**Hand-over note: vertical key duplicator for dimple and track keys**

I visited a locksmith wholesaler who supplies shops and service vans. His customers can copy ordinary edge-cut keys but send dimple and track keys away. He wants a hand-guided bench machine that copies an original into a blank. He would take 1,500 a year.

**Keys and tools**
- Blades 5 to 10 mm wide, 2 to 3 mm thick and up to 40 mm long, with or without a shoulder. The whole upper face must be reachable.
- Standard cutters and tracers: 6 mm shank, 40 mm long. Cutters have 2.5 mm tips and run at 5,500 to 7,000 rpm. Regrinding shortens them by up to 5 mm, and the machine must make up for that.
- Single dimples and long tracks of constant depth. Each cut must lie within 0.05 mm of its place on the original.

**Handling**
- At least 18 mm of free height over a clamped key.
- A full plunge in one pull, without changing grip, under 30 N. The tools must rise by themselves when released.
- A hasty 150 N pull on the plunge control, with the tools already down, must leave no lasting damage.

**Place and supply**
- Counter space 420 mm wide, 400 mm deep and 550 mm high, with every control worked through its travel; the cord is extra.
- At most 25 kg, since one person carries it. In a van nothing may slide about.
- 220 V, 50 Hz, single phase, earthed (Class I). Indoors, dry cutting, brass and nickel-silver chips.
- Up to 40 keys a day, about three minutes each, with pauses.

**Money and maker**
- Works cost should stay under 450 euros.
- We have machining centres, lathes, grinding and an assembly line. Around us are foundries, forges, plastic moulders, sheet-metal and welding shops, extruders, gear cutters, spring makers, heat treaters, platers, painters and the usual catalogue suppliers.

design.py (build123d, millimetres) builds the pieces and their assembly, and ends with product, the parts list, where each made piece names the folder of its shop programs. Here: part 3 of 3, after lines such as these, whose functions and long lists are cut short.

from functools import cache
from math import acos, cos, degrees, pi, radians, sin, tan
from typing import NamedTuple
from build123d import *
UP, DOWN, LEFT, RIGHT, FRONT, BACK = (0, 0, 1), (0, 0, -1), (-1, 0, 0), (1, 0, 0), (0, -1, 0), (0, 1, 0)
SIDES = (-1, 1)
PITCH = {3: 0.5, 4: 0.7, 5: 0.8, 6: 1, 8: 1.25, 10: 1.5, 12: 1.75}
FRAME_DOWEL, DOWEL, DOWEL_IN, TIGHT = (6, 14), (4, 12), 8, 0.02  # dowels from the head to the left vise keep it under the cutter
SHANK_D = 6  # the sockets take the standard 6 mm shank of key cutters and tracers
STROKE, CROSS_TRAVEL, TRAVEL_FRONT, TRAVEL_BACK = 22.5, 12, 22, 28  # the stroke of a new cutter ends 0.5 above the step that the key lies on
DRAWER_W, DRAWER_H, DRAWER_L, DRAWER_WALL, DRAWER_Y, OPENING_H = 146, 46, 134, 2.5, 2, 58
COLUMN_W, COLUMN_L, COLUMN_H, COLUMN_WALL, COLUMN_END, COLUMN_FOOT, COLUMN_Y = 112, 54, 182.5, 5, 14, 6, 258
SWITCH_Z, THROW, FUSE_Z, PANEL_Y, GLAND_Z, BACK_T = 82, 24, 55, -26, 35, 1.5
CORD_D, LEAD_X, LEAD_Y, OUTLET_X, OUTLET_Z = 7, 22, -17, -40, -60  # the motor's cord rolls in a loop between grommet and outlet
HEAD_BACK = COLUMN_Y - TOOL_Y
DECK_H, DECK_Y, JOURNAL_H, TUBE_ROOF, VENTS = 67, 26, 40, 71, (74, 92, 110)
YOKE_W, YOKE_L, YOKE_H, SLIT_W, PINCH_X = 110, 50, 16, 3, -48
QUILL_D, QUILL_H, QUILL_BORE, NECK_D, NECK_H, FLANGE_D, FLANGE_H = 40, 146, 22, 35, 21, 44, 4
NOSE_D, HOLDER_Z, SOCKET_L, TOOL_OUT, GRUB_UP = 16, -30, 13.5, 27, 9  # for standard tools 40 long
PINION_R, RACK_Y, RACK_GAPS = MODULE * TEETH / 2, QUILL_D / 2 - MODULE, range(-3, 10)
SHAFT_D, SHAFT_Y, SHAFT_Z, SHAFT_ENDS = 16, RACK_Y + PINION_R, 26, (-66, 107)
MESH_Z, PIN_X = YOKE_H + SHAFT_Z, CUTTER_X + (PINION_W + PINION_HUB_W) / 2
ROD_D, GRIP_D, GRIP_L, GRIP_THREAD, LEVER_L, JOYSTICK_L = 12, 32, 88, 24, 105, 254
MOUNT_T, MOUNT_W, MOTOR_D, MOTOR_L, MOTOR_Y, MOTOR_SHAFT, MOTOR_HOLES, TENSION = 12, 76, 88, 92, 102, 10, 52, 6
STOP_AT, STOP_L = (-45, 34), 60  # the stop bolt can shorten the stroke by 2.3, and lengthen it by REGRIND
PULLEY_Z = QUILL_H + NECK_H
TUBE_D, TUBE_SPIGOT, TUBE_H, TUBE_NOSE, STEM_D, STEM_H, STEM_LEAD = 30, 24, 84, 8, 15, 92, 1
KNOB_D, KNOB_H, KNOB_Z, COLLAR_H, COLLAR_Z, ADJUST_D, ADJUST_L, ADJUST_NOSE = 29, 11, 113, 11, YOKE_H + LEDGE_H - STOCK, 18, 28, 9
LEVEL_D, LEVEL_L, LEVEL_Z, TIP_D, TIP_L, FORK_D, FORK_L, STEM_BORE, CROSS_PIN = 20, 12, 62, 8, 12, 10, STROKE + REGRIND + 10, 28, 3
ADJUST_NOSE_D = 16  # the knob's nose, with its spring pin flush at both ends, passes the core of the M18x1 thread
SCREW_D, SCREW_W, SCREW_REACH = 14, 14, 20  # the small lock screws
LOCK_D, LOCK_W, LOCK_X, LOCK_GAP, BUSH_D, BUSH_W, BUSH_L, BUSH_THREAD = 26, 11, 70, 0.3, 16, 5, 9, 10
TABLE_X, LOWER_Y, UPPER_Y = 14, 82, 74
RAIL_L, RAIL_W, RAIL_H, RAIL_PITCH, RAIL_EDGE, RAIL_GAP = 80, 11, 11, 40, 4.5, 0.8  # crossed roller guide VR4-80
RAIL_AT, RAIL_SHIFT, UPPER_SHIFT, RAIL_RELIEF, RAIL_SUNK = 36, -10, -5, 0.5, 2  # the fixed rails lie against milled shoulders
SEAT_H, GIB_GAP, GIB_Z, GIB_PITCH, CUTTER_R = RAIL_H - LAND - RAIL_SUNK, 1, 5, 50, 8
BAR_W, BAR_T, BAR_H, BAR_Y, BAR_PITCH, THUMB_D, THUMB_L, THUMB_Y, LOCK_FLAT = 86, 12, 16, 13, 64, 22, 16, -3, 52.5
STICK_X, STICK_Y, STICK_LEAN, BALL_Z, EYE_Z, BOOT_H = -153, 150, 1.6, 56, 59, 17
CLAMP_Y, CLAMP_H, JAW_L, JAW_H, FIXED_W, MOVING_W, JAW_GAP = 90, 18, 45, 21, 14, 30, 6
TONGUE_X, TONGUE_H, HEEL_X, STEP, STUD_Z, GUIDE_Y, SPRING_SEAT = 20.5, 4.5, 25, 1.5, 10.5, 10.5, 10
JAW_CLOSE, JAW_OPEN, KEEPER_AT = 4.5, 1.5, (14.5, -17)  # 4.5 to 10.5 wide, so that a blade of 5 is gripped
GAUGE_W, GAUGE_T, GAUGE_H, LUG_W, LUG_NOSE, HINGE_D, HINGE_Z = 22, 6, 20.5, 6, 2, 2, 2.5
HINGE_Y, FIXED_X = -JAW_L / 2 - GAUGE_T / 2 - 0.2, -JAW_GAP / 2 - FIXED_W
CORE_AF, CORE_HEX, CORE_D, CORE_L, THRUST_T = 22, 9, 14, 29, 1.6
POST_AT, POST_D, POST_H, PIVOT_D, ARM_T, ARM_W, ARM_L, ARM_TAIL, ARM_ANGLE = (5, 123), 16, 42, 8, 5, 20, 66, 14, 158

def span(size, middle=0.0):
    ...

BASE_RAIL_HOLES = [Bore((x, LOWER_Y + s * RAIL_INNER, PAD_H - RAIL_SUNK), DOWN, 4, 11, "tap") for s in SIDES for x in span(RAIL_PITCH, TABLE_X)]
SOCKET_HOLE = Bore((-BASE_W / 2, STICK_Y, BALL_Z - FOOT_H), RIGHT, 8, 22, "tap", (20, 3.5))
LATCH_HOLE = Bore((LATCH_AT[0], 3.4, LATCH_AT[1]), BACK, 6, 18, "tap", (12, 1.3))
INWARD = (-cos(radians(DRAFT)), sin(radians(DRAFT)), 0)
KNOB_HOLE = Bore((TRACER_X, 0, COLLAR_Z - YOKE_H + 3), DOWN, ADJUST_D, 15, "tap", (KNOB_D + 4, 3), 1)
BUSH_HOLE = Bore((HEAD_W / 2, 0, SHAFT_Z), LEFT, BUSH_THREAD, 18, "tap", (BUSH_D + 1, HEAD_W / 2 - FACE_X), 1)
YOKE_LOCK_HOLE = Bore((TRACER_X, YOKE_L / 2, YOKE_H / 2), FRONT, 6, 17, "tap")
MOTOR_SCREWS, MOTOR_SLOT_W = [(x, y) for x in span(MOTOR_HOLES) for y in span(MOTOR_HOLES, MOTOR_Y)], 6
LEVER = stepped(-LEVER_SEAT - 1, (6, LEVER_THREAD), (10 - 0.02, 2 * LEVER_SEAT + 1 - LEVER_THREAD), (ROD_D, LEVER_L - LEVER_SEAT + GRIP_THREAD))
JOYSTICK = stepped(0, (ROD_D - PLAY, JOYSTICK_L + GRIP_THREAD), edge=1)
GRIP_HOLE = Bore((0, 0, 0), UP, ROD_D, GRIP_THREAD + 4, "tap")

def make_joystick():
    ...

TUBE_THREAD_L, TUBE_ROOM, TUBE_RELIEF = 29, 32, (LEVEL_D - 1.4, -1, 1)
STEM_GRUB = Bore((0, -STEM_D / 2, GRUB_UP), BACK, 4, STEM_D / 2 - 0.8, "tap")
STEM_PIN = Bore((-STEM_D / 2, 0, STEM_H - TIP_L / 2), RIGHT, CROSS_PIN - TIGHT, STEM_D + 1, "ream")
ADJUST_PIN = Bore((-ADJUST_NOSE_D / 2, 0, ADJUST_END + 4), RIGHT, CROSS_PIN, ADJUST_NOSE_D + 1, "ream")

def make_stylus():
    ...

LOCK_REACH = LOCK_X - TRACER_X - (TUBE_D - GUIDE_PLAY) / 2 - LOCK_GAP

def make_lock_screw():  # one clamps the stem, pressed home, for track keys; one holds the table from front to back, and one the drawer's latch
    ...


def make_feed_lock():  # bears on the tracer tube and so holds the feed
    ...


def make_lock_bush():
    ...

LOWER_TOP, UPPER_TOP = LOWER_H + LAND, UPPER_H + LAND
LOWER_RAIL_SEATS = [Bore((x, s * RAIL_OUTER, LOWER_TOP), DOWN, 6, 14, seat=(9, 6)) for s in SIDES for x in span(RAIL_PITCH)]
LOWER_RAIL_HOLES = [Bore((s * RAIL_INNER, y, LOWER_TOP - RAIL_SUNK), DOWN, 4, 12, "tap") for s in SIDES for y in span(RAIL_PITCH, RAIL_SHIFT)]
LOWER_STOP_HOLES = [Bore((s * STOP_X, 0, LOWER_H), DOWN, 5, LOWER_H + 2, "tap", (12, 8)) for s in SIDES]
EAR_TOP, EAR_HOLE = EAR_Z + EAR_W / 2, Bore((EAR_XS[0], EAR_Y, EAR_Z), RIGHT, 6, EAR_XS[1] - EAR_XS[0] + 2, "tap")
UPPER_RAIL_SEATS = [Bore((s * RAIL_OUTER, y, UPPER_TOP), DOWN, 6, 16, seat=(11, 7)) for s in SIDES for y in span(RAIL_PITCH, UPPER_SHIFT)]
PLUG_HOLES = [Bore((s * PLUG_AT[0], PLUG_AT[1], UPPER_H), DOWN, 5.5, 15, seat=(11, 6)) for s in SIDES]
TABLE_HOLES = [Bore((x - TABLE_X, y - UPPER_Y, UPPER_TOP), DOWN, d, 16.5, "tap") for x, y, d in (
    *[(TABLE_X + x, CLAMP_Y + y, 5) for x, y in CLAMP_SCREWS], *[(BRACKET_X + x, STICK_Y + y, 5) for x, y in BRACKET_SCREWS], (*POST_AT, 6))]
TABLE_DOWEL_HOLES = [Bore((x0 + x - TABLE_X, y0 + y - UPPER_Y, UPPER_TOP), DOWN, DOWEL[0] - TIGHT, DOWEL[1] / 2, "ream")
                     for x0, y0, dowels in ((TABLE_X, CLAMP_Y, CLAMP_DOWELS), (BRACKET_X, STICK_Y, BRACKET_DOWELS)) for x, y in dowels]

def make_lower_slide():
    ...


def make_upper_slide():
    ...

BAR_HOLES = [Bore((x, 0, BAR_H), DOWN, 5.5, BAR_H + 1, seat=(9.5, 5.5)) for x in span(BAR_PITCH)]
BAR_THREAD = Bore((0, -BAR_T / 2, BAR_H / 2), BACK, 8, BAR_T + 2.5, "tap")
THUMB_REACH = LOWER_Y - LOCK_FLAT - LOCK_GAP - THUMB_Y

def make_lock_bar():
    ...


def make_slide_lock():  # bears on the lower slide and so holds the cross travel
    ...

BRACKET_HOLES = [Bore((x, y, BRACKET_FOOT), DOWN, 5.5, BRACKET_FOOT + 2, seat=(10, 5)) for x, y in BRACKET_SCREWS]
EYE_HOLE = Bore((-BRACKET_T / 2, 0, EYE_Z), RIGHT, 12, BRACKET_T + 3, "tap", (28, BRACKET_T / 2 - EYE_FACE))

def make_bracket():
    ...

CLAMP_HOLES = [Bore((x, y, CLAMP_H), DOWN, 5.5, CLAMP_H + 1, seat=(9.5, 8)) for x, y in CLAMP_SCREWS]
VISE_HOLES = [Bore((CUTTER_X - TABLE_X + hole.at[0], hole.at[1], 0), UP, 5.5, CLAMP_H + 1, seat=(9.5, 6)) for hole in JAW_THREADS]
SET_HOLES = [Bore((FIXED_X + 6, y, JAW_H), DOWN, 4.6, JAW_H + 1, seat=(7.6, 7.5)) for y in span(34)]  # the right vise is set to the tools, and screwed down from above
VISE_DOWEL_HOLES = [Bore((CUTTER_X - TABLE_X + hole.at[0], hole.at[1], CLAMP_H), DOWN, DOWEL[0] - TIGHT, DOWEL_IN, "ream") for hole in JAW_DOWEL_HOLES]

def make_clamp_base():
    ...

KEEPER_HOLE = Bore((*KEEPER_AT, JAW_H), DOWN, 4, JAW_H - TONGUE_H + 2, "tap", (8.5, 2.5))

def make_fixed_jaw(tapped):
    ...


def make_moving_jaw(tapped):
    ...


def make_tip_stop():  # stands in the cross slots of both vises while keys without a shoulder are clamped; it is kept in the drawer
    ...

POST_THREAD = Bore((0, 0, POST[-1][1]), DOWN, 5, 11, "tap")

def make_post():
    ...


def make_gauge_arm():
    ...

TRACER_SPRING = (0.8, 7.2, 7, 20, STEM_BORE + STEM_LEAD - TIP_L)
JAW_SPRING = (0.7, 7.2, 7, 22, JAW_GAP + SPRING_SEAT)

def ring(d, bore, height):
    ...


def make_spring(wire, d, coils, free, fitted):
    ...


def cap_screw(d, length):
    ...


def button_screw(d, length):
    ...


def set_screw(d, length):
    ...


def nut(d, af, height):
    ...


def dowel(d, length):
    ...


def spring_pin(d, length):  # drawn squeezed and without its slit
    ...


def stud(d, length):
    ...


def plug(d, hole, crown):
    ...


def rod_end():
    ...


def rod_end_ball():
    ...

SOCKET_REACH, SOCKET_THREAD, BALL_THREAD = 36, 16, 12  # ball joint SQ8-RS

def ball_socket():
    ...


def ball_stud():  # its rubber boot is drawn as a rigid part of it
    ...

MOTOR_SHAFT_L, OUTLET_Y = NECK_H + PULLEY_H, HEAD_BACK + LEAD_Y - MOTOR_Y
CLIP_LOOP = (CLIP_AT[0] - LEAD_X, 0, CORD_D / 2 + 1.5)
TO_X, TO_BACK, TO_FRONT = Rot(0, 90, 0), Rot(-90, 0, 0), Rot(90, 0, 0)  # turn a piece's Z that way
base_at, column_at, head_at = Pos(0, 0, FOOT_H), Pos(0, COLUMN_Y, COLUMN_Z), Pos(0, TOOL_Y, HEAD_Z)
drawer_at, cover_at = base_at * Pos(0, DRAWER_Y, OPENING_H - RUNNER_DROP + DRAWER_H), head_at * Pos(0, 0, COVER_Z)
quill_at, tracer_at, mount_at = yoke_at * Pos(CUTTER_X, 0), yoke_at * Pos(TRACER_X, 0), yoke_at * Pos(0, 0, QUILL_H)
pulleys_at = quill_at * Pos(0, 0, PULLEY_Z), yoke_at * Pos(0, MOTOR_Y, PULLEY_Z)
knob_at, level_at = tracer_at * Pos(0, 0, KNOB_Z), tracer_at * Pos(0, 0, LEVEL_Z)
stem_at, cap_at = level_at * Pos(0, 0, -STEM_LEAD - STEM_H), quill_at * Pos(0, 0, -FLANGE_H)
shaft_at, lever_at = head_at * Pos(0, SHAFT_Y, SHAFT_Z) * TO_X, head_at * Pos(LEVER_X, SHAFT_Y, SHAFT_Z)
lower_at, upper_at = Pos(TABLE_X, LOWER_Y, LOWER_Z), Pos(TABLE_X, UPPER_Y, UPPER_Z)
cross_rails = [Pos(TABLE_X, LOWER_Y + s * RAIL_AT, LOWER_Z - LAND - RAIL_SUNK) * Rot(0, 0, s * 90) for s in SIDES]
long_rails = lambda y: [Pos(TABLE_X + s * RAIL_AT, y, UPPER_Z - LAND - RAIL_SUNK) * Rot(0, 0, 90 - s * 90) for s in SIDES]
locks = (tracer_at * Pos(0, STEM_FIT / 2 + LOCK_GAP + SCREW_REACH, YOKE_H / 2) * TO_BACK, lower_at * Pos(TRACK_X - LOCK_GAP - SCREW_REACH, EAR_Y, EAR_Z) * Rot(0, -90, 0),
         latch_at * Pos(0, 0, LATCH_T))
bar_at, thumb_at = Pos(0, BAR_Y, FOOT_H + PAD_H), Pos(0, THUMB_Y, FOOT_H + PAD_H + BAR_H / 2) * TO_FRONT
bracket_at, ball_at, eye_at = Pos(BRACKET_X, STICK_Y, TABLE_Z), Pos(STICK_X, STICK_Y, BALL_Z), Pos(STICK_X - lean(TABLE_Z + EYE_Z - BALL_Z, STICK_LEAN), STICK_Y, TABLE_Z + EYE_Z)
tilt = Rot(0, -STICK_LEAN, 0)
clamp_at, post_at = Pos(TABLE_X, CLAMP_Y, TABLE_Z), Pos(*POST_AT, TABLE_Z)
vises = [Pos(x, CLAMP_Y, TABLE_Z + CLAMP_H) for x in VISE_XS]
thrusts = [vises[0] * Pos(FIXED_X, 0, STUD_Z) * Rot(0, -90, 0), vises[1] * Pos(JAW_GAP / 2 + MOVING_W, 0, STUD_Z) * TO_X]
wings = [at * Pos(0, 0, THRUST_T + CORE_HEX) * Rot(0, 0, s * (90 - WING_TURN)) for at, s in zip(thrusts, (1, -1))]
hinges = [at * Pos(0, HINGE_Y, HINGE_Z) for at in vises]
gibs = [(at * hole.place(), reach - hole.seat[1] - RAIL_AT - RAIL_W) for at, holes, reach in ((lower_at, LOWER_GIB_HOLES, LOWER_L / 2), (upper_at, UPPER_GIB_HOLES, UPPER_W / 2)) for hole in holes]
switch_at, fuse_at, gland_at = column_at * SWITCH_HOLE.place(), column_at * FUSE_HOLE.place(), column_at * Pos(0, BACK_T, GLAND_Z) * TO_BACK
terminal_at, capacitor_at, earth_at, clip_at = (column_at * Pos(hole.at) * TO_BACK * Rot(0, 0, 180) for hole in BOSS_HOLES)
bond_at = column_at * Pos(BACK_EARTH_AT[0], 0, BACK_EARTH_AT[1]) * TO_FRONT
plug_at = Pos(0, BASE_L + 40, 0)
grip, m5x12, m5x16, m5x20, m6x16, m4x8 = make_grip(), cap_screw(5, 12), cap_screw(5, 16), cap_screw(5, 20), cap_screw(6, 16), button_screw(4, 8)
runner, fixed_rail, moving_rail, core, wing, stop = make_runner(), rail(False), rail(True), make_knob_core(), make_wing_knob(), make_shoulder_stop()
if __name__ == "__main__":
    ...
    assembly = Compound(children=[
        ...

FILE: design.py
        stem_at * STEM_PIN.place(STEM_D - 0.5) * dowel(CROSS_PIN, STEM_D - 1),  # Tracer pin-1
        knob_at * ADJUST_PIN.place(ADJUST_NOSE_D) * spring_pin(CROSS_PIN, ADJUST_NOSE_D),  # Fork pin-1
        stem_at * Pos(0, 0, STEM_H - STEM_BORE) * make_spring(*TRACER_SPRING),  # Tracer spring-1
        *[at * make_lock_screw() for at in locks],  # Lock screw
        stem_at * Pos(0, 0, -TOOL_OUT) * make_stylus(),  # Stylus-1
        stem_at * STEM_GRUB.place((STEM_D - SHANK_D) / 2 - 4) * set_screw(4, 4),  # Tool screw-2
        head_at * BUSH_HOLE.place() * make_lock_bush(),  # Lock bush-1
        head_at * Pos(LOCK_X, 0, SHAFT_Z) * TO_X * make_feed_lock(),  # Feed lock-1
        *[at * fixed_rail for at in cross_rails + long_rails(LOWER_Y + RAIL_SHIFT)],  # Fixed rail
        *[at * moving_rail for at in cross_rails + long_rails(UPPER_Y + UPPER_SHIFT)],  # Moving rail
        *[at * hole.place(4.2 - RAIL_H) * cap_screw(4, 16) for at, holes in ((base_at, BASE_RAIL_HOLES), (lower_at, LOWER_RAIL_HOLES)) for hole in holes],  # Rail screw
        lower_at * make_lower_slide(),  # Lower slide-1
        upper_at * make_upper_slide(),  # Upper slide-1

        *[at * hole.place() * m5x16 for at, holes in ((lower_at, LOWER_RAIL_SEATS), (upper_at, UPPER_RAIL_SEATS)) for hole in holes],  # Slide screw
        *[at * Pos(0, 0, 16 - reach) * cap_screw(4, 16) for at, reach in gibs],  # Gib screw
        *[at * nut(4, 7, 3.2) for at, _ in gibs],  # Gib nut
        *[lower_at * hole.place() * m5x16 for hole in LOWER_STOP_HOLES],  # Stop screw
        *[lower_at * hole.place(0) * plug(19, 12, 3.5) for hole in LOWER_STOP_HOLES],  # Large cap
        *[upper_at * hole.place(0) * plug(14, 11, 1.5) for hole in PLUG_HOLES],  # Small cap
        bar_at * make_lock_bar(),  # Lock bar-1
        *[bar_at * hole.place() * m5x20 for hole in BAR_HOLES],  # Bar screw
        thumb_at * Rot(0, 0, 50) * make_slide_lock(),  # Slide lock-1
        bracket_at * make_bracket(),  # Bracket-1
        *[bracket_at * hole.place() * m5x16 for hole in BRACKET_HOLES],  # Bracket screw
        eye_at * rod_end(),  # Rod end-1
        eye_at * tilt * rod_end_ball(),  # Rod end ball-1
        bracket_at * EYE_HOLE.place() * nut(12, 18, 10.8),  # Rod end nut-1
        ball_at * Pos(SOCKET_REACH - 15, 0) * Rot(0, -90, 0) * set_screw(8, 35),  # Socket stud-1
        base_at * SOCKET_HOLE.place() * ring(16, 8.4, THRUST_T),  # Socket washer-1
        base_at * SOCKET_HOLE.place() * Pos(0, 0, THRUST_T) * nut(8, 13, 4),  # Socket nut-1
        ball_at * ball_socket(),  # Ball socket-1
        ball_at * tilt * ball_stud(),  # Ball stud-1
        ball_at * tilt * Pos(0, 0, BOOT_H) * make_joystick(),  # Joystick-1
        ball_at * tilt * Pos(0, 0, BOOT_H + JOYSTICK_L) * Rot(0, 0, 52) * grip,  # Grip-2
        clamp_at * make_clamp_base(),  # Clamp base-1
        *[clamp_at * hole.place() * m5x20 for hole in CLAMP_HOLES + VISE_HOLES],  # Clamp screw
        *[vises[1] * hole.place() * cap_screw(4, 20) for hole in SET_HOLES],  # Vise screw
        *[at * hole.place(hole.depth) * dowel(*DOWEL) for at, holes in ((upper_at, TABLE_DOWEL_HOLES), (clamp_at, VISE_DOWEL_HOLES)) for hole in holes],  # Dowel
        vises[0] * make_fixed_jaw(tapped=False),  # Left fixed jaw-1
        vises[1] * make_fixed_jaw(tapped=True),  # Right fixed jaw-1
        vises[0] * make_moving_jaw(tapped=True),  # Left moving jaw-1
        vises[1] * make_moving_jaw(tapped=False),  # Right moving jaw-1
        *[at * Pos(FIXED_X + 0.5, s * GUIDE_Y, STUD_Z) * TO_X * dowel(5.008, 45) for at in vises for s in SIDES],  # Guide pin
        *[at * Pos(-JAW_GAP / 2, s * GUIDE_Y, STUD_Z) * TO_X * make_spring(*JAW_SPRING) for at in vises for s in SIDES],  # Jaw spring
        *[at * KEEPER_HOLE.place() * button_screw(4, 16) for at in vises],  # Keeper screw
        vises[0] * Pos(JAW_GAP / 2 + 19, 0, STUD_Z) * TO_X * stud(8, 60),  # Left stud-1
        vises[1] * Pos(FIXED_X + 70, 0, STUD_Z) * TO_X * stud(8, 70),  # Right stud-1
        *[at * ring(16, 8.4, THRUST_T) for at in thrusts],  # Thrust washer
        *[at * core for at in wings],  # Knob core
        *[at * wing for at in wings],  # Wing knob
        *[at * stop for at in hinges],  # Shoulder stop
        *[at * TO_X * Pos(0, 0, -10) * spring_pin(HINGE_D, 20) for at in hinges],  # Hinge pin
        drawer_at * Pos(0, DRAWER_L / 4, DRAWER_WALL - DRAWER_H) * make_tip_stop(),  # Tip stop-1
        post_at * make_post(),  # Post-1
        post_at * Pos(0, 0, POST_H) * Rot(0, 0, ARM_ANGLE) * make_gauge_arm(),  # Gauge arm-1
        post_at * Pos(0, 0, POST_H + ARM_T) * ring(16, 8.4, 0.5),  # Wave washer-1
        post_at * POST_THREAD.place(0) * ring(15, 5.3, 1.2),  # Post washer-1
        post_at * POST_THREAD.place(-1.2) * button_screw(5, 10),  # Post screw-1
    ])

    def copies(name, *numbers):
        return [f"{name}-{n}" for n in numbers]

    def point(at, x=0.0, y=0.0, z=0.0):
        return [round(v, 5) for v in (at * Pos(x, y, z)).position]

    def put(way, travel, *names):
        """A step for each name, or list of names, that comes from that way."""
        return [{"put": [n] if isinstance(n, str) else n, "from": way, "travel": travel} for n in names]

    def group(name, first, *steps):
        return {"group": name, "steps": [{"put": [first]}, *[step for some in steps for step in some]]}

    def vise(n, side, stud_way):
        pair = 2 * n - 1, 2 * n
        return group(f"{side} vise", f"{side} fixed jaw-1", put(LEFT, 60, copies("Guide pin", *pair)), put(FRONT, 20, f"Shoulder stop-{n}"), put(RIGHT, 30, f"Hinge pin-{n}"),
                     put(RIGHT, 60, copies("Jaw spring", *pair), f"{side} moving jaw-1"), put(UP, 30, f"Keeper screw-{n}"), put(stud_way, 90, f"{side} stud-1"))

    def thread(male, d, pitch, z0, z1):
        return {"male": male, "d": d, "pitch": pitch, "from": [0, 0, z0], "to": [0, 0, z1]}

    def tapped(hole, depth):
        return {"male": False, "d": hole.d, "pitch": hole.pitch, "from": point(hole.place()), "to": point(hole.place(depth))}

    def wire(colour, *points, d=2):
        return {"d": d, "finish": f"{colour} plastic", "through": [[body, at, way] for body, at, way in points]}

    WHITE, RED, BLACK, BRIGHT = "#d9d9d4 paint", "#b81f2b plastic", "blackened steel", "chrome"
    ALU, BAR_ALU, STEEL, C45, ALLOY, SHEET = "aluminium A356", "aluminium 6061-T6", "free-cutting steel 11SMnPb30", "steel C45", "alloy steel 42CrMo4", "steel DC01"
    made = {
        "Base": (ALU, WHITE), "Column": (ALU, WHITE), "Head": ("cast iron", WHITE), "Lower slide": (ALU, WHITE), "Upper slide": (ALU, WHITE), "Bracket": (ALU, WHITE),
        "Yoke": (BAR_ALU, WHITE), "Cover": ("ABS V0", RED), "Drawer": ("ABS", RED), "Grip": ("bakelite", RED), "Wing knob": ("bakelite", "#2b3545 plastic"),
        "Runner": (SHEET, "zinc steel"), "Back plate": (SHEET, WHITE), "Nameplate": ("aluminium 5052-H32", "#cfca9f paint"), "Motor plate": ("mild steel S235", "zinc steel"),
        "Drawer knob": (STEEL, "nickel"), "Quill": (C45, "steel"), "Spindle": (ALLOY, BLACK), "Spacer": ("mild steel S235", "steel"),
        "Spindle pulley": (BAR_ALU, "aluminium"), "Motor pulley": (BAR_ALU, "aluminium"), "Pinion": (ALLOY, BLACK), "Feed shaft": (C45, BLACK), "Feed sleeve": (STEEL, BLACK),
        "Hub": (STEEL, BRIGHT), "Feed lever": (ALLOY, BRIGHT), "Joystick": (C45, BRIGHT), "Tracer tube": (C45, BLACK), "Tracer stem": (C45, BLACK),
        "Tracer knob": (STEEL, BLACK), "Tracer collar": (STEEL, BLACK), "Stylus": ("tool steel O1", "steel"), "Feed lock": ("brass C360", "nickel"), "Lock bush": ("brass C360", "brass"),
        "Lock bar": ("mild steel S235", BLACK), "Slide lock": (STEEL, "brass"), "Clamp base": (C45, BLACK), "Left fixed jaw": (C45, BLACK), "Right fixed jaw": (C45, BLACK),
        "Left moving jaw": (C45, BLACK), "Right moving jaw": (C45, BLACK), "Shoulder stop": ("mild steel S235", BLACK), "Knob core": (STEEL, BLACK), "Post": (STEEL, BLACK),
        "Nose cap": (BAR_ALU, "aluminium"), "Level screw": (STEEL, BLACK), "Lock screw": ("brass C360", "brass"), "Tip stop": ("stainless steel 304", "steel"),
        "Gauge arm": ("mild steel S235", BLACK), "Drawer latch": ("mild steel S235", "zinc steel"), "Return spring": ("spring steel", "steel"), "Tracer spring": ("spring steel", "steel"), "Jaw spring": ("spring steel", "steel")}
    black_screws = {
        "Foot screw": "ISO4762 M5x12", "Column bolt": "ISO4762 M6x20", "Head bolt": "ISO4762 M6x16", "Pinch screw": "ISO4762 M5x35", "Depth stop": f"ISO4017 M6x{STOP_L}",
        "Motor screw": "ISO4762 M5x20", "Rail screw": "ISO4762 M4x16", "Slide screw": "ISO4762 M5x16", "Gib screw": "ISO4762 M4x16", "Stop screw": "ISO4762 M5x16",
        "Bar screw": "ISO4762 M5x20", "Bracket screw": "ISO4762 M5x16", "Clamp screw": "ISO4762 M5x20", "Keeper screw": "ISO7380 M4x16", "Vise screw": "ISO4762 M4x20", "Post screw": "ISO7380 M5x10",
        "Yoke set screw": "ISO4026 M5x5", "Socket stud": "ISO4026 M8x35", "Tool screw": "ISO4026 M4x4", "Pulley screw": "ISO4026 M5x8",
        "Thrust washer": "ISO7089 M8", "Wave washer": "DIN137 M8"}

    standard = {
        **dict.fromkeys(("Runner screw", "Drawer screw", "Back screw", "Wiring screw", "Earth screw"), "ISO7380 M4x8"), "Cover screw": "ISO7380 M4x10", "Earth nut": "ISO4032 M4",
        "Socket nut": "ISO4035 M8", "Socket washer": "ISO7089 M8", "Cap screw": "ISO7380 M3x8",
        "Spindle nut": "ISO4035 M10x1", "Stop nut": "ISO4032 M6", "Gib nut": "ISO4032 M4", "Rod end nut": "ISO4032 M12", "Shaft clip": "DIN6799 12",
        "Left stud": "ROD M8x60", "Right stud": "ROD M8x70"}
    plain = {"Tracer pin": "ISO2338 3x14", "Dowel": "ISO2338 4x12", "Frame dowel": "ISO2338 6x14", "Cable gland": "GLAND M16"}
    MOTOR = "capacitor-run induction motor 220 V 50 Hz 170 W input 2800 rpm with manual-reset thermal protector and flexible five-core cord"
    GUIDE, SWITCH, BEARING = "crossed roller guide VR4-80", "toggle switch 250 V 10 A", "shielded ball bearing 6001-2Z C3"
    units = {  # what it is sold as, material, finish, grams, threads
        "Motor": (MOTOR, "steel", "black paint", 2400, [{"male": False, "d": 5, "pitch": 0.8, "from": [x, y - MOTOR_Y, 0], "to": [x, y - MOTOR_Y, -10]} for x, y in MOTOR_SCREWS]),
        "Motor shaft": (MOTOR, "steel", "steel", 320, []),
        "Belt": ("endless flat belt 8 x 335", "rubber", "black rubber", 5, []),
        "Cutter": ("track key cutter 2.5 mm, shank 6 x 40, coated HSS", "hardened steel", "gold", 8, []),
        "Quill nut": ("lock nut KMK7 M35x1.5 with locking screw", "steel", "steel", 70, [thread(False, NECK_D, 1.5, 0, 9)]),
        "Tube nut": ("lock nut KM4 M20x1", "steel", BLACK, 19, [thread(False, LEVEL_D, 1, 0, 6)]),
        "Bearing outer ring": (BEARING, "hardened steel", "steel", 15, []),
        "Bearing inner ring": (BEARING, "hardened steel", "steel", 7, []),
        "Nameplate screw": ("round head grooved drive pin ISO 8746 2.5 x 5", "steel", "nickel", 0.3, []),
        "Cord clip": ("cord clamp, P-clip 7 mm", "PA6", "black plastic", 1, []),
        "Fixed rail": (GUIDE, "hardened steel", "steel", 65, []),
        "Moving rail": (GUIDE, "hardened steel", "steel", 65, [{"male": False, "d": 5, "pitch": 0.8, "from": [RAIL_W - RAIL_EDGE, y, 0], "to": [RAIL_W - RAIL_EDGE, y, RAIL_H]} for y in span(RAIL_PITCH)]),
        "Rod end": ("rod end SA12 M12", "steel", "zinc steel", 70, [{"male": True, "d": 12, "pitch": 1.75, "from": [19, 0, 0], "to": [54, 0, 0]}]),
        "Rod end ball": ("rod end SA12 M12", "hardened steel", "chrome", 25, []),
        "Ball socket": ("angle ball joint SQ8-RS with boot", "zinc", "zinc steel", 45, [{"male": False, "d": 8, "pitch": 1.25, "from": [SOCKET_REACH, 0, 0], "to": [SOCKET_REACH - SOCKET_THREAD, 0, 0]}]),
        "Ball stud": ("angle ball joint SQ8-RS with boot", "steel", "black rubber", 30, [thread(True, 8, 1.25, BOOT_H, BOOT_H + BALL_THREAD)]),
        "Foot": ("screw-on rubber foot 30 x 14 with steel washer", "rubber", "black rubber", 9, []),
        "Large cap": ("barbed domed hole plug 12", "TPE", "#d3d6d4 plastic", 1, []),
        "Small cap": ("barbed domed hole plug 11", "TPE", "#d9d9d4 plastic", 1, []),
        "Post washer": ("large washer ISO 7093 M5", "steel", BLACK, 1.5, []),
        "Switch": (SWITCH, "bakelite", "black plastic", 18, [thread(True, 12, 0.75, -COLUMN_WALL, 5)]),
        "Switch lever": (SWITCH, "brass", "nickel", 3, []),
        "Switch nut": ("panel nut M12x0.75", "brass", "nickel", 1.2, [thread(False, 12, 0.75, 0, 2.5)]),
        "Fuse holder": ("panel fuse holder with fuse 5 x 20, 250 V 2 A slow", "bakelite", "black plastic", 8, [thread(True, 12, 1, -10, 0)]),
        "Terminal block": ("two-pole terminal block 250 V 10 A", "PA6", "white plastic", 12, []),
        "Capacitor": ("motor run capacitor 6 uF 450 V", "PP", "black plastic", 35, []),
        "Earth terminal": ("ring terminal M4", "copper", "tin", 0.4, []),
        **dict.fromkeys(("Earth washer", "Runner lock washer", "Back lock washer"), ("toothed lock washer DIN 6798 M4", "spring steel", "zinc steel", 0.2, [])),
        "Cover sleeve": ("steel spacer sleeve 6 x 4.3 x 4", "steel", "zinc steel", 0.4, []),
        "Latch sleeve": ("steel spacer sleeve 10 x 6.4 x 3", "steel", "zinc steel", 1.1, []),
        "Lead grommet": ("sleeve grommet 12 x 7 x 22", "rubber", "black rubber", 2, []),
        "Spindle washer": ("toothed lock washer DIN 6798 M10", "spring steel", "zinc steel", 1, []),
        "Motor washer": ("conical spring washer DIN 6796 M5", "spring steel", BLACK, 0.7, []),
        "Bearing spring": ("bearing preload wave spring 28 x 22, 70 N at 2 high", "spring steel", "steel", 1, []),
        "Pinion pin": ("spring pin ISO 8752 5 x 24", "spring steel", BLACK, 2.4, []),
        "Fork pin": ("heavy-duty coiled spring pin ISO 8748 3 x 16", "spring steel", BLACK, 0.7, []),
        "Hinge pin": ("spring pin ISO 8752 2 x 20", "spring steel", BLACK, 0.3, []),
        "Guide pin": ("hardened dowel pin ISO 8734 5 m6 x 45", "hardened steel", "steel", 7, []),
        "Gland nut": ("gland lock nut M16x1.5", "PA6", "black plastic", 2, [thread(False, 16, 1.5, 0, 5)]),
        "Mains plug": ("earthed mains plug 250 V 10 A with 30 mA residual-current device and no-volt release, reset by hand", "PVC", "black plastic", 120, [])}
    pieces = {name: {"folder": name.lower().replace(" ", "_"), "material": material, "finish": finish} for name, (material, finish) in made.items()}
    pieces |= {name: {"bought": size, "finish": BLACK} for name, size in black_screws.items()} | {name: {"bought": size, "finish": "zinc steel"} for name, size in standard.items()}
    pieces |= {name: {"bought": size} for name, size in plain.items()}
    pieces |= {name: dict(zip(("bought", "material", "finish", "grams", "threads"), unit)) for name, unit in units.items()}
    for name, threads in {
            "Quill": [thread(True, NECK_D, 1.5, QUILL_H + MOUNT_T - 1, PULLEY_Z)],
            "Feed lever": [thread(True, 6, 1, LEVER[0][1], -7), thread(True, ROD_D, 1.75, LEVER_L, LEVER[-1][1])], "Hub": [{"male": False, "d": 6, "pitch": 1, "from": [8, 0, 10], "to": [15, 0, 10]}],
            "Joystick": [thread(True, ROD_D, 1.75, JOYSTICK_L, JOYSTICK[-1][1])], "Grip": [thread(False, ROD_D, 1.75, 0, GRIP_HOLE.depth)],
            "Tracer knob": [thread(True, ADJUST_D, 1, -ADJUST_L, -2.5)], "Tracer collar": [thread(False, ADJUST_D, 1, 0, COLLAR_H)], "Level screw": [thread(True, LEVEL_D, 1, 0, LEVEL_L)],
            "Tracer tube": [thread(False, LEVEL_D, 1, TUBE_H - TUBE_THREAD_L, TUBE_H), thread(True, LEVEL_D, 1, -TUBE_NOSE, TUBE_RELIEF[1])], "Lock screw": [thread(True, 6, 1, -SCREW_REACH, -2)],
            "Base": [tapped(LATCH_HOLE, LATCH_HOLE.depth)], "Yoke": [tapped(YOKE_LOCK_HOLE, 13)], "Lower slide": [tapped(EAR_HOLE, 12)],
            "Feed lock": [thread(True, 6, 1, -LOCK_REACH, -4)], "Lock bush": [thread(False, 6, 1, -BUSH_L, BUSH_W), thread(True, BUSH_THREAD, 1, -BUSH_L, -2)],
            "Head": [tapped(BUSH_HOLE, 13), tapped(KNOB_HOLE, KNOB_HOLE.at[2] - TUBE_ROOF)],
            "Slide lock": [thread(True, 8, 1.25, 7 - THUMB_REACH, -2.5)], "Lock bar": [tapped(BAR_THREAD, BAR_T)],
            "Post": [thread(True, 6, 1, -10, -2)], "Upper slide": [tapped(TABLE_HOLES[-1], UPPER_TOP - SEAT_H)]}.items():
        pieces[name]["threads"] = threads

    COLLAR_TURNS = (KNOB_Z - COLLAR_Z - COLLAR_H) * 360
    LEVEL_TURNS = [-COLLAR_TURNS, 12 * 360]

    FEED, KNOB_TURNS = round(degrees(STROKE / PINION_R), 1), [-18 * 360, JAW_CLOSE / PITCH[8] * 360]
    to_motor = ("frame", point(clip_at * Pos(CLIP_LOOP), y=-12), UP)
    outlet_at, loop_r = mount_at * Pos(OUTLET_X, MOTOR_Y + OUTLET_Y, OUTLET_Z), (LEAD_X - OUTLET_X) / 2
    from_gland = ("frame", point(gland_at, z=-8), FRONT)
    product = {
        "name": "Vertical key duplicator",
        "yearly": 1500,
        "pieces": pieces,
        "bodies": {
            "frame": ["Base-1"],
            "drawer": ["Drawer-1", "Drawer knob-1", "Drawer screw-1", "Tip stop-1"],
            "switch": ["Switch lever-1"],
            "lever": ["Feed shaft-1", "Pinion-1", "Pinion pin-1", "Shaft clip-1", "Hub-1", "Feed lever-1", "Grip-1"],
            "quill": ["Quill-1", "Yoke-1", "Pinch screw-1", "Yoke set screw-1", "Tube nut-1", *copies("Bearing outer ring", 1, 2), "Bearing spring-1", "Motor plate-1", "Quill nut-1", "Depth stop-1", "Stop nut-1",
                      "Motor-1", *copies("Motor washer", 1, 2, 3, 4), *copies("Motor screw", 1, 2, 3, 4), "Belt-1", "Tracer tube-1", "Nose cap-1", *copies("Cap screw", 1, 2, 3)],
            "motor": ["Motor shaft-1", "Motor pulley-1", "Pulley screw-2"],
            "spindle": ["Spindle-1", *copies("Bearing inner ring", 1, 2), "Spacer-1", "Spindle pulley-1", "Pulley screw-1", "Spindle washer-1", "Spindle nut-1", "Cutter-1", "Tool screw-1"],
            "tracer knob": ["Tracer knob-1", "Fork pin-1"],
            "level screw": ["Level screw-1"],
            "tracer collar": ["Tracer collar-1"],
            "stylus": ["Tracer stem-1", "Tracer pin-1", "Stylus-1", "Tool screw-2"],
            "stylus lock": ["Lock screw-1"],
            "table lock": ["Lock screw-2"],
            "feed lock": ["Feed lock-1"],
            "slide lock": ["Slide lock-1"],
            "lower slide": ["Lower slide-1", *copies("Moving rail", 1, 2), *copies("Fixed rail", 3, 4), *copies("Rail screw", 5, 6, 7, 8), *copies("Slide screw", 1, 2, 3, 4),
                            *[c for name in ("Gib screw", "Gib nut", "Stop screw", "Large cap") for c in copies(name, 1, 2)]],
            "table": ["Upper slide-1", *copies("Moving rail", 3, 4), *copies("Slide screw", 5, 6, 7, 8), *copies("Gib screw", 3, 4), *copies("Gib nut", 3, 4), *copies("Small cap", 1, 2),
                      "Bracket-1", *copies("Bracket screw", 1, 2, 3), "Rod end-1", "Rod end nut-1", "Clamp base-1", *copies("Clamp screw", *range(1, 5)), *copies("Vise screw", 1, 2), "Left fixed jaw-1", "Right fixed jaw-1",
                      *copies("Dowel", *range(1, 7)), *copies("Guide pin", 1, 2, 3, 4), "Right stud-1", "Thrust washer-1", *copies("Hinge pin", 1, 2), "Post-1", "Wave washer-1", "Post washer-1", "Post screw-1"],
            "joystick": ["Joystick-1", "Ball stud-1", "Grip-2"],
            "rod end ball": ["Rod end ball-1"],
            "left jaw": ["Left moving jaw-1", "Left stud-1", "Keeper screw-1"],
            "right jaw": ["Right moving jaw-1", "Thrust washer-2", "Keeper screw-2"],
            "left knob": ["Knob core-1", "Wing knob-1"],
            "right knob": ["Knob core-2", "Wing knob-2"],
            "left stop": ["Shoulder stop-1"],
            "right stop": ["Shoulder stop-2"],
            "gauge arm": ["Gauge arm-1"]},
        "joins": [
            ["Tracer pin-1", "Tracer stem-1", "press"],  # tight in both walls, since it stands above the tube's ground bore
            ["Fork pin-1", "Tracer knob-1", "press"],  # its own spring holds it in both walls
            *[join for n in (1, 2, 3, 4) for join in (
                [f"Frame dowel-{n}", "Column-1", "press"], [f"Dowel-{n}", "Upper slide-1", "press"], [f"Nameplate screw-{n}", "Head-1", "press"])],
            ["Pinion pin-1", "Pinion-1", "press"], ["Hinge pin-1", "Left fixed jaw-1", "press"], ["Hinge pin-2", "Right fixed jaw-1", "press"],
            *[[f"Guide pin-{n}", f"{side} fixed jaw-1", "press"] for n, side in enumerate(("Left", "Left", "Right", "Right"), 1)],
            *[join for n in (1, 2) for join in (
                [f"Dowel-{n + 4}", "Clamp base-1", "press"], [f"Bearing inner ring-{n}", "Spindle-1", "press"], [f"Wing knob-{n}", f"Knob core-{n}", "overmould"],
                [f"Large cap-{n}", "Lower slide-1", "press"], [f"Small cap-{n}", "Upper slide-1", "press"])],
            ["Tip stop-1", "Drawer-1", "rests"], ["Yoke-1", "Quill-1", "clamp"], ["Lead grommet-1", "Head-1", "press"],
            ["Bearing spring-1", "Quill-1", "rests"], ["Bearing outer ring-2", "Bearing spring-1", "rests"],  # the ring slides in its seat, and the spring holds it against its balls
            # thread-locking adhesive
            ["Left stud-1", "Left moving jaw-1", "glue"], ["Right stud-1", "Right fixed jaw-1", "glue"], ["Lock bush-1", "Head-1", "glue"], ["Socket stud-1", "Ball socket-1", "glue"]],
        "joints": [
            {"name": "drawer", "type": "slide", "on": "frame", "moves": "drawer", "at": point(drawer_at), "axis": FRONT, "range": [0, DRAWER_L + DRAWER_Y], "comes_out": True},
            {"name": "switch", "type": "hinge", "on": "frame", "moves": "switch", "at": point(Pos(switch_at.position), 2), "axis": BACK, "range": [0, THROW], "holds_by": ["Switch-1", "Switch lever-1"]},
            {"name": "lever", "type": "hinge", "on": "frame", "moves": "lever", "at": point(lever_at), "axis": RIGHT, "range": [0, FEED]},
            {"name": "feed", "type": "slide", "on": "frame", "moves": "quill", "at": point(quill_at, z=MESH_Z), "axis": DOWN, "range": [0, STROKE]},
            {"name": "motor", "type": "hinge", "on": "quill", "moves": "motor", "at": point(pulleys_at[1]), "axis": DOWN},
            {"name": "spindle", "type": "hinge", "on": "quill", "moves": "spindle", "at": point(quill_at), "axis": DOWN},
            {"name": "level", "type": "screw", "on": "frame", "moves": "tracer knob", "at": point(knob_at), "axis": UP, "pitch": 1, "range": LEVEL_TURNS, "after": {"collar": COLLAR_TURNS}, "comes_out": True,
             "holds_by": ["Tracer collar-1", "Head-1"]},
            {"name": "level screw", "type": "screw", "on": "quill", "moves": "level screw", "at": point(level_at), "axis": UP, "pitch": 1, "range": LEVEL_TURNS},
            {"name": "collar", "type": "screw", "on": "tracer knob", "moves": "tracer collar", "at": point(knob_at), "axis": UP, "pitch": 1, "range": [0, COLLAR_TURNS]},
            {"name": "stylus", "type": "slide", "on": "level screw", "moves": "stylus", "at": point(stem_at), "axis": UP, "range": [0, STEM_LEAD]},
            *[{"name": name, "type": "screw", "on": on, "moves": name, "at": point(at), "axis": way, "pitch": 1, "range": [-18 * 360, LOCK_GAP * 360], "comes_out": True}
              for name, on, at, way in zip(("stylus lock", "table lock"), ("quill", "lower slide"), locks, (FRONT, RIGHT))],
            {"name": "feed lock", "type": "screw", "on": "frame", "moves": "feed lock", "at": point(head_at, LOCK_X, 0, SHAFT_Z), "axis": LEFT, "pitch": 1, "range": [-17 * 360, LOCK_GAP * 360], "comes_out": True},
            {"name": "slide lock", "type": "screw", "on": "frame", "moves": "slide lock", "at": point(thumb_at), "axis": BACK, "pitch": 1.25, "range": [-13 * 360, LOCK_GAP / 1.25 * 360], "comes_out": True},
            {"name": "cross", "type": "slide", "on": "frame", "moves": "lower slide", "at": point(lower_at), "axis": RIGHT, "range": [-CROSS_TRAVEL, CROSS_TRAVEL]},
            {"name": "along", "type": "slide", "on": "lower slide", "moves": "table", "at": point(upper_at), "axis": BACK, "range": [-TRAVEL_FRONT, TRAVEL_BACK]},
            {"name": "joystick", "type": "ball", "on": "frame", "moves": "joystick", "at": point(ball_at), "axis": point(tilt, z=1), "range": [-12, 12]},
            {"name": "rod end", "type": "turn-slide", "on": "joystick", "moves": "rod end ball", "at": point(eye_at), "axis": point(tilt, z=1), "range": [-0.2, 4]},
            {"name": "left jaw", "type": "slide", "on": "table", "moves": "left jaw", "at": point(vises[0], z=STUD_Z), "axis": LEFT, "range": [-JAW_OPEN, JAW_CLOSE]},
            {"name": "left knob", "type": "screw", "on": "left jaw", "moves": "left knob", "at": point(wings[0]), "axis": RIGHT, "pitch": 1.25, "range": KNOB_TURNS, "comes_out": True},
            {"name": "right knob", "type": "screw", "on": "table", "moves": "right knob", "at": point(wings[1]), "axis": LEFT, "pitch": 1.25, "range": KNOB_TURNS, "comes_out": True},
            {"name": "right jaw", "type": "slide", "on": "table", "moves": "right jaw", "at": point(vises[1], z=STUD_Z), "axis": LEFT, "range": [-JAW_OPEN, JAW_CLOSE]},
            *[{"name": name, "type": "hinge", "on": "table", "moves": name, "at": point(at), "axis": LEFT, "range": [0, 180], "holds_by": "hand"} for name, at in zip(("left stop", "right stop"), hinges)],
            {"name": "gauge arm", "type": "hinge", "on": "table", "moves": "gauge arm", "at": point(post_at, z=POST_H), "axis": UP, "holds_by": ["Wave washer-1", "Gauge arm-1"]}],

        "stops": [{"joint": joint, "at": at, "between": pair} for joint, at, *pair in (
            ("drawer", 0, "Drawer-1", "Base-1"), ("feed", 0, "Yoke-1", "Head-1"), ("feed", STROKE, "Depth stop-1", "Head-1"),
            ("stylus", 0, "Tracer pin-1", "Level screw-1"), ("stylus", STEM_LEAD, "Tracer stem-1", "Level screw-1"),
            ("stylus lock", LOCK_GAP * 360, "Lock screw-1", "Tracer stem-1"), ("table lock", LOCK_GAP * 360, "Lock screw-2", "Upper slide-1"),
            ("collar", COLLAR_TURNS, "Tracer collar-1", "Tracer knob-1"), ("level", -COLLAR_TURNS, "Tracer collar-1", "Head-1"),
            ("left jaw", -JAW_OPEN, "Keeper screw-1", "Left fixed jaw-1"), ("left jaw", JAW_CLOSE, "Left moving jaw-1", "Left fixed jaw-1"),
            ("right jaw", -JAW_OPEN, "Keeper screw-2", "Right fixed jaw-1"), ("right jaw", JAW_CLOSE, "Right moving jaw-1", "Right fixed jaw-1"),
            ("cross", -CROSS_TRAVEL, "Stop screw-2", "Base-1"), ("cross", CROSS_TRAVEL, "Stop screw-1", "Base-1"),
            ("along", -TRAVEL_FRONT, "Upper slide-1", "Fixed rail-3"), ("along", TRAVEL_BACK, "Upper slide-1", "Fixed rail-3"),
            ("feed lock", LOCK_GAP * 360, "Feed lock-1", "Tracer tube-1"), ("slide lock", LOCK_GAP / 1.25 * 360, "Slide lock-1", "Lower slide-1"))],
        "loops": [{"between": ["rod end ball", "table"], "at": point(eye_at), "axis": UP, "type": "ball"}],
        "couples": [
            {"follows": "feed", "drive": "lever", "ratio": STROKE / FEED, "between": ["Quill-1", "Pinion-1"]},
            {"follows": "level screw", "drive": "level", "ratio": 1, "between": ["Level screw-1", "Fork pin-1"]},
            {"follows": "spindle", "drive": "motor", "between": ["Spindle pulley-1", "Motor pulley-1"], "belt": "Belt-1"}],
        # a knob closes its jaw, and the springs open it as far as the keeper screw
        "followers": [{"joint": "left jaw", "between": ["Knob core-1", "Thrust washer-1"], "toward": -1}, {"joint": "right jaw", "between": ["Thrust washer-2", "Knob core-2"], "toward": -1}],
        "springs": [
            {"copy": "Return spring-1", "from": ["frame", point(quill_at, z=YOKE_H + DECK_H)], "to": ["quill", point(quill_at, z=QUILL_H)]},
            {"copy": "Tracer spring-1", "from": ["stylus", point(stem_at, z=STEM_H - STEM_BORE)], "to": ["level screw", point(level_at, z=-TIP_L)]},
            *[{"copy": f"Jaw spring-{2 * k + n}", "from": ["table", point(at, -JAW_GAP / 2, s * GUIDE_Y, STUD_Z)], "to": [jaw, point(at, JAW_GAP / 2 + SPRING_SEAT, s * GUIDE_Y, STUD_Z)]}
              for k, (at, jaw) in enumerate(zip(vises, ("left jaw", "right jaw"))) for n, s in enumerate(SIDES, 1)]],
        "cables": [
            wire("black", ("frame", point(plug_at, z=15), FRONT), ("frame", point(plug_at, y=-18, z=60), UP), ("frame", point(gland_at, z=25), FRONT), from_gland, d=7),
            wire("brown", from_gland, ("frame", point(terminal_at, 10, -10, 7), UP)),
            wire("blue", from_gland, ("frame", point(terminal_at, -10, -10, 7), UP)),
            wire("green", from_gland, ("frame", point(earth_at, 0, 4.5, 0.4), FRONT)),
            wire("green", ("frame", point(earth_at, 0, -4.5, 0.4), BACK), ("frame", point(bond_at, 0, 4.5, 0.9), BACK)),  # each earth wire has a ring of its own on the column's screw; one is drawn
            wire("brown", ("frame", point(terminal_at, 10, 10, 7), UP), ("frame", point(fuse_at, -3, 0, -37), RIGHT)),
            wire("brown", ("frame", point(fuse_at, 3, 0, -37), LEFT), ("frame", point(switch_at, -5, 0, -COLUMN_WALL - 28), RIGHT)),
            wire("brown", ("frame", point(switch_at, 5, 0, -COLUMN_WALL - 28), LEFT), to_motor),
            wire("blue", ("frame", point(terminal_at, -10, 10, 7), BACK), to_motor),
            wire("green", ("frame", point(earth_at, 4.5, 0, 0.4), BACK), to_motor),
            wire("red", ("frame", point(capacitor_at, -19, 34, 8), RIGHT), ("frame", point(capacitor_at, -30, 8, 8), DOWN), to_motor),
            wire("white", ("frame", point(capacitor_at, -19, 34, 15), RIGHT), ("frame", point(capacitor_at, -30, 8, 15), DOWN), to_motor),
            wire("black", to_motor, ("frame", point(clip_at * Pos(CLIP_LOOP), y=5), UP), ("frame", point(column_at, LEAD_X, LEAD_Y, COLUMN_H - COLUMN_END - 2), UP),
                 ("frame", point(head_at, LEAD_X, HEAD_BACK + LEAD_Y, JOURNAL_H), UP), ("quill", point(outlet_at, loop_r, z=loop_r), LEFT), ("quill", point(outlet_at), DOWN), d=CORD_D)],
        "order": [
            {"put": ["Base-1"]},
            *put(DOWN, 90, copies("Runner", 1, 2), copies("Runner lock washer", 1, 2, 3, 4), copies("Runner screw", 1, 2, 3, 4), copies("Foot", 1, 2, 3, 4), copies("Foot screw", 1, 2, 3, 4)),
            group("column", "Column-1", [{"put": ["Switch-1", "Switch lever-1"], "path": [[round(30 * v, 2) for v in INWARD], [0, 60, 0]]}],
                  put([-v for v in INWARD], 50, "Switch nut-1", "Fuse holder-1"),
                  put(BACK, 60, ["Terminal block-1", "Capacitor-1", "Cord clip-1", "Earth terminal-1"], "Earth washer-1", [*copies("Wiring screw", 1, 2, 3), "Earth screw-1"]),
                  put(DOWN, 20, copies("Frame dowel", 1, 2)), put(UP, 20, copies("Frame dowel", 3, 4))),
            *put(UP, 30, "@column"), *put(DOWN, 90, copies("Column bolt", 1, 2, 3, 4)),
            *put(UP, 40, ["Fixed rail-1", "Moving rail-1"], ["Fixed rail-2", "Moving rail-2"], copies("Rail screw", 1, 2, 3, 4), "Lower slide-1", copies("Slide screw", 1, 2, 3, 4),
                 copies("Stop screw", 1, 2), copies("Large cap", 1, 2), "Lock bar-1", copies("Bar screw", 1, 2)),
            *put(BACK, 25, copies("Gib nut", 1, 2), copies("Gib screw", 1, 2)), *put(FRONT, 50, "Slide lock-1", "Latch sleeve-1", "Drawer latch-1", "Lock screw-3"),
            group("table", "Upper slide-1", put(UP, 20, copies("Dowel", 1, 2, 3, 4))),
            *put(UP, 40, ["Fixed rail-3", "Moving rail-3"], ["Fixed rail-4", "Moving rail-4"], copies("Rail screw", 5, 6, 7, 8), "@table", copies("Slide screw", 5, 6, 7, 8), copies("Small cap", 1, 2)),
            *put(RIGHT, 25, copies("Gib nut", 3, 4), copies("Gib screw", 3, 4)), *put(LEFT, 30, "Lock screw-2"),
            vise(1, "Left", LEFT), vise(2, "Right", RIGHT),
            group("clamp", "Clamp base-1", put(UP, 30, copies("Dowel", 5, 6), "@Left vise", "@Right vise", copies("Vise screw", 1, 2)), put(DOWN, 30, copies("Clamp screw", 3, 4))),
            *put(UP, 60, "@clamp", copies("Clamp screw", 1, 2), "Bracket-1", copies("Bracket screw", 1, 2, 3), "Post-1", "Gauge arm-1", "Wave washer-1", "Post washer-1", "Post screw-1"),
            group("left knob", "Knob core-1", put(LEFT, 40, "Wing knob-1")), group("right knob", "Knob core-2", put(RIGHT, 40, "Wing knob-2")),  # they are moulded on
            *put(LEFT, 50, "Thrust washer-1", "@left knob"), *put(RIGHT, 50, "Thrust washer-2", "@right knob"),
            *put(LEFT, 50, "Socket stud-1", "Socket washer-1", "Socket nut-1", ["Ball socket-1", "Ball stud-1"], "Rod end nut-1", ["Rod end-1", "Rod end ball-1"]), *put(point(tilt, z=1), 160, "Joystick-1", "Grip-2"),
            group("tracer", "Tracer stem-1", put(UP, 40, "Tracer spring-1", "Level screw-1"), put(RIGHT, 30, "Tracer pin-1")),
            group("quill", "Quill-1", put(DOWN, 30, ["Bearing outer ring-1", "Bearing inner ring-1"]), put(DOWN, 210, "Spindle-1"), put(DOWN, 40, "Nose cap-1", copies("Cap screw", 1, 2, 3)),
                  put(UP, 210, "Spacer-1", "Bearing spring-1", ["Bearing outer ring-2", "Bearing inner ring-2"], "Yoke-1", "Tracer tube-1"), put(DOWN, 20, "Tube nut-1"), put(UP, 130, "@tracer"),
                  put(FRONT, 50, ["Pinch screw-1", "Yoke set screw-1"]), put(BACK, 25, "Lock screw-1")),
            group("shaft", "Feed shaft-1", put(DOWN, 30, "Shaft clip-1")),
            group("head", "Head-1", put(DOWN, 200, "@quill"), [{"put": ["Pinion-1"], "path": [[0, 12, 2], [0, 0, 140]]}], put(LEFT, 200, "@shaft"), put(UP, 140, "Pinion pin-1"),
                  put(RIGHT, 60, "Lock bush-1", "Feed lock-1", "Feed sleeve-1", "Hub-1"), put(UP, 50, "Feed lever-1", "Grip-1"),
                  put(FRONT, 20, "Nameplate-1", copies("Nameplate screw", 1, 2, 3, 4))),
            *put(UP, 200, "@head", copies("Head bolt", 1, 2, 3, 4), "Lead grommet-1", "Return spring-1"),
            group("drive", "Motor plate-1", put(DOWN, 50, ["Motor-1", "Motor shaft-1"]), put(UP, 70, copies("Motor washer", 1, 2, 3, 4), copies("Motor screw", 1, 2, 3, 4), "Stop nut-1", "Depth stop-1")),
            *put(UP, 160, "@drive", "Quill nut-1", ["Spindle pulley-1", "Motor pulley-1"], "Spindle washer-1", "Spindle nut-1"), *put(BACK, 20, copies("Pulley screw", 1, 2)),
            {"put": ["Belt-1"], "in_place": "wound"},  # it is slipped over the pulleys, then the motor is drawn back in its slots and screwed tight
            group("back", "Back plate-1", put(BACK, 20, "Cable gland-1", "Earth screw-2"), put(FRONT, 20, "Gland nut-1", "Earth washer-2", "Earth terminal-2", "Earth nut-1")),
            *put(BACK, 40, "@back", copies("Back lock washer", 1, 2, 3, 4), copies("Back screw", 1, 2, 3, 4), "Mains plug-1"),  # once the motor is wired
            group("knob", "Tracer knob-1", put(DOWN, 60, "Tracer collar-1"), put(RIGHT, 30, "Fork pin-1")),
            *put(UP, 160, "@knob", "Cover-1"), *put(LEFT, 20, "Cover sleeve-1", "Cover screw-1"), *put(RIGHT, 20, "Cover sleeve-2", "Cover screw-2"),
            *put(DOWN, 19, ["Cutter-1", "Stylus-1"]), *put(BACK, 12, "Tool screw-1"), *put(FRONT, 12, "Tool screw-2"),
            group("drawer", "Drawer-1", put(FRONT, 20, "Drawer knob-1"), put(BACK, 20, "Drawer screw-1"), put(UP, 50, "Tip stop-1")), *put(FRONT, 150, "@drawer")],
        "show": [
            {"move": {"right knob": 360, "left knob": 360}, "seconds": 0.7},
            {"move": {"switch": THROW}, "seconds": 0.3},
            {"move": {"lever": 67, "motor": 1440}, "seconds": 1.4},
            {"move": {"along": 12, "motor": 2520}, "seconds": 1},
            {"move": {"along": -10, "motor": 3600}, "seconds": 1},
            {"move": {"lever": 0, "motor": 4680}, "seconds": 1},
            {"move": {"cross": 10, "along": 0}, "seconds": 0.8}],
        "spec": {"volts": 220, "watts": 170,
                 "work": [{"drive": "lever", "by": "hand", "out": "feed", "travel": STROKE, "newtons": 40}],
                 "loads": [{"joint": "lever", "newtons": 200}, {"on": "Grip-2", "newtons": 100, "way": BACK}, {"on": "Clamp base-1", "newtons": 200, "way": DOWN}]}}
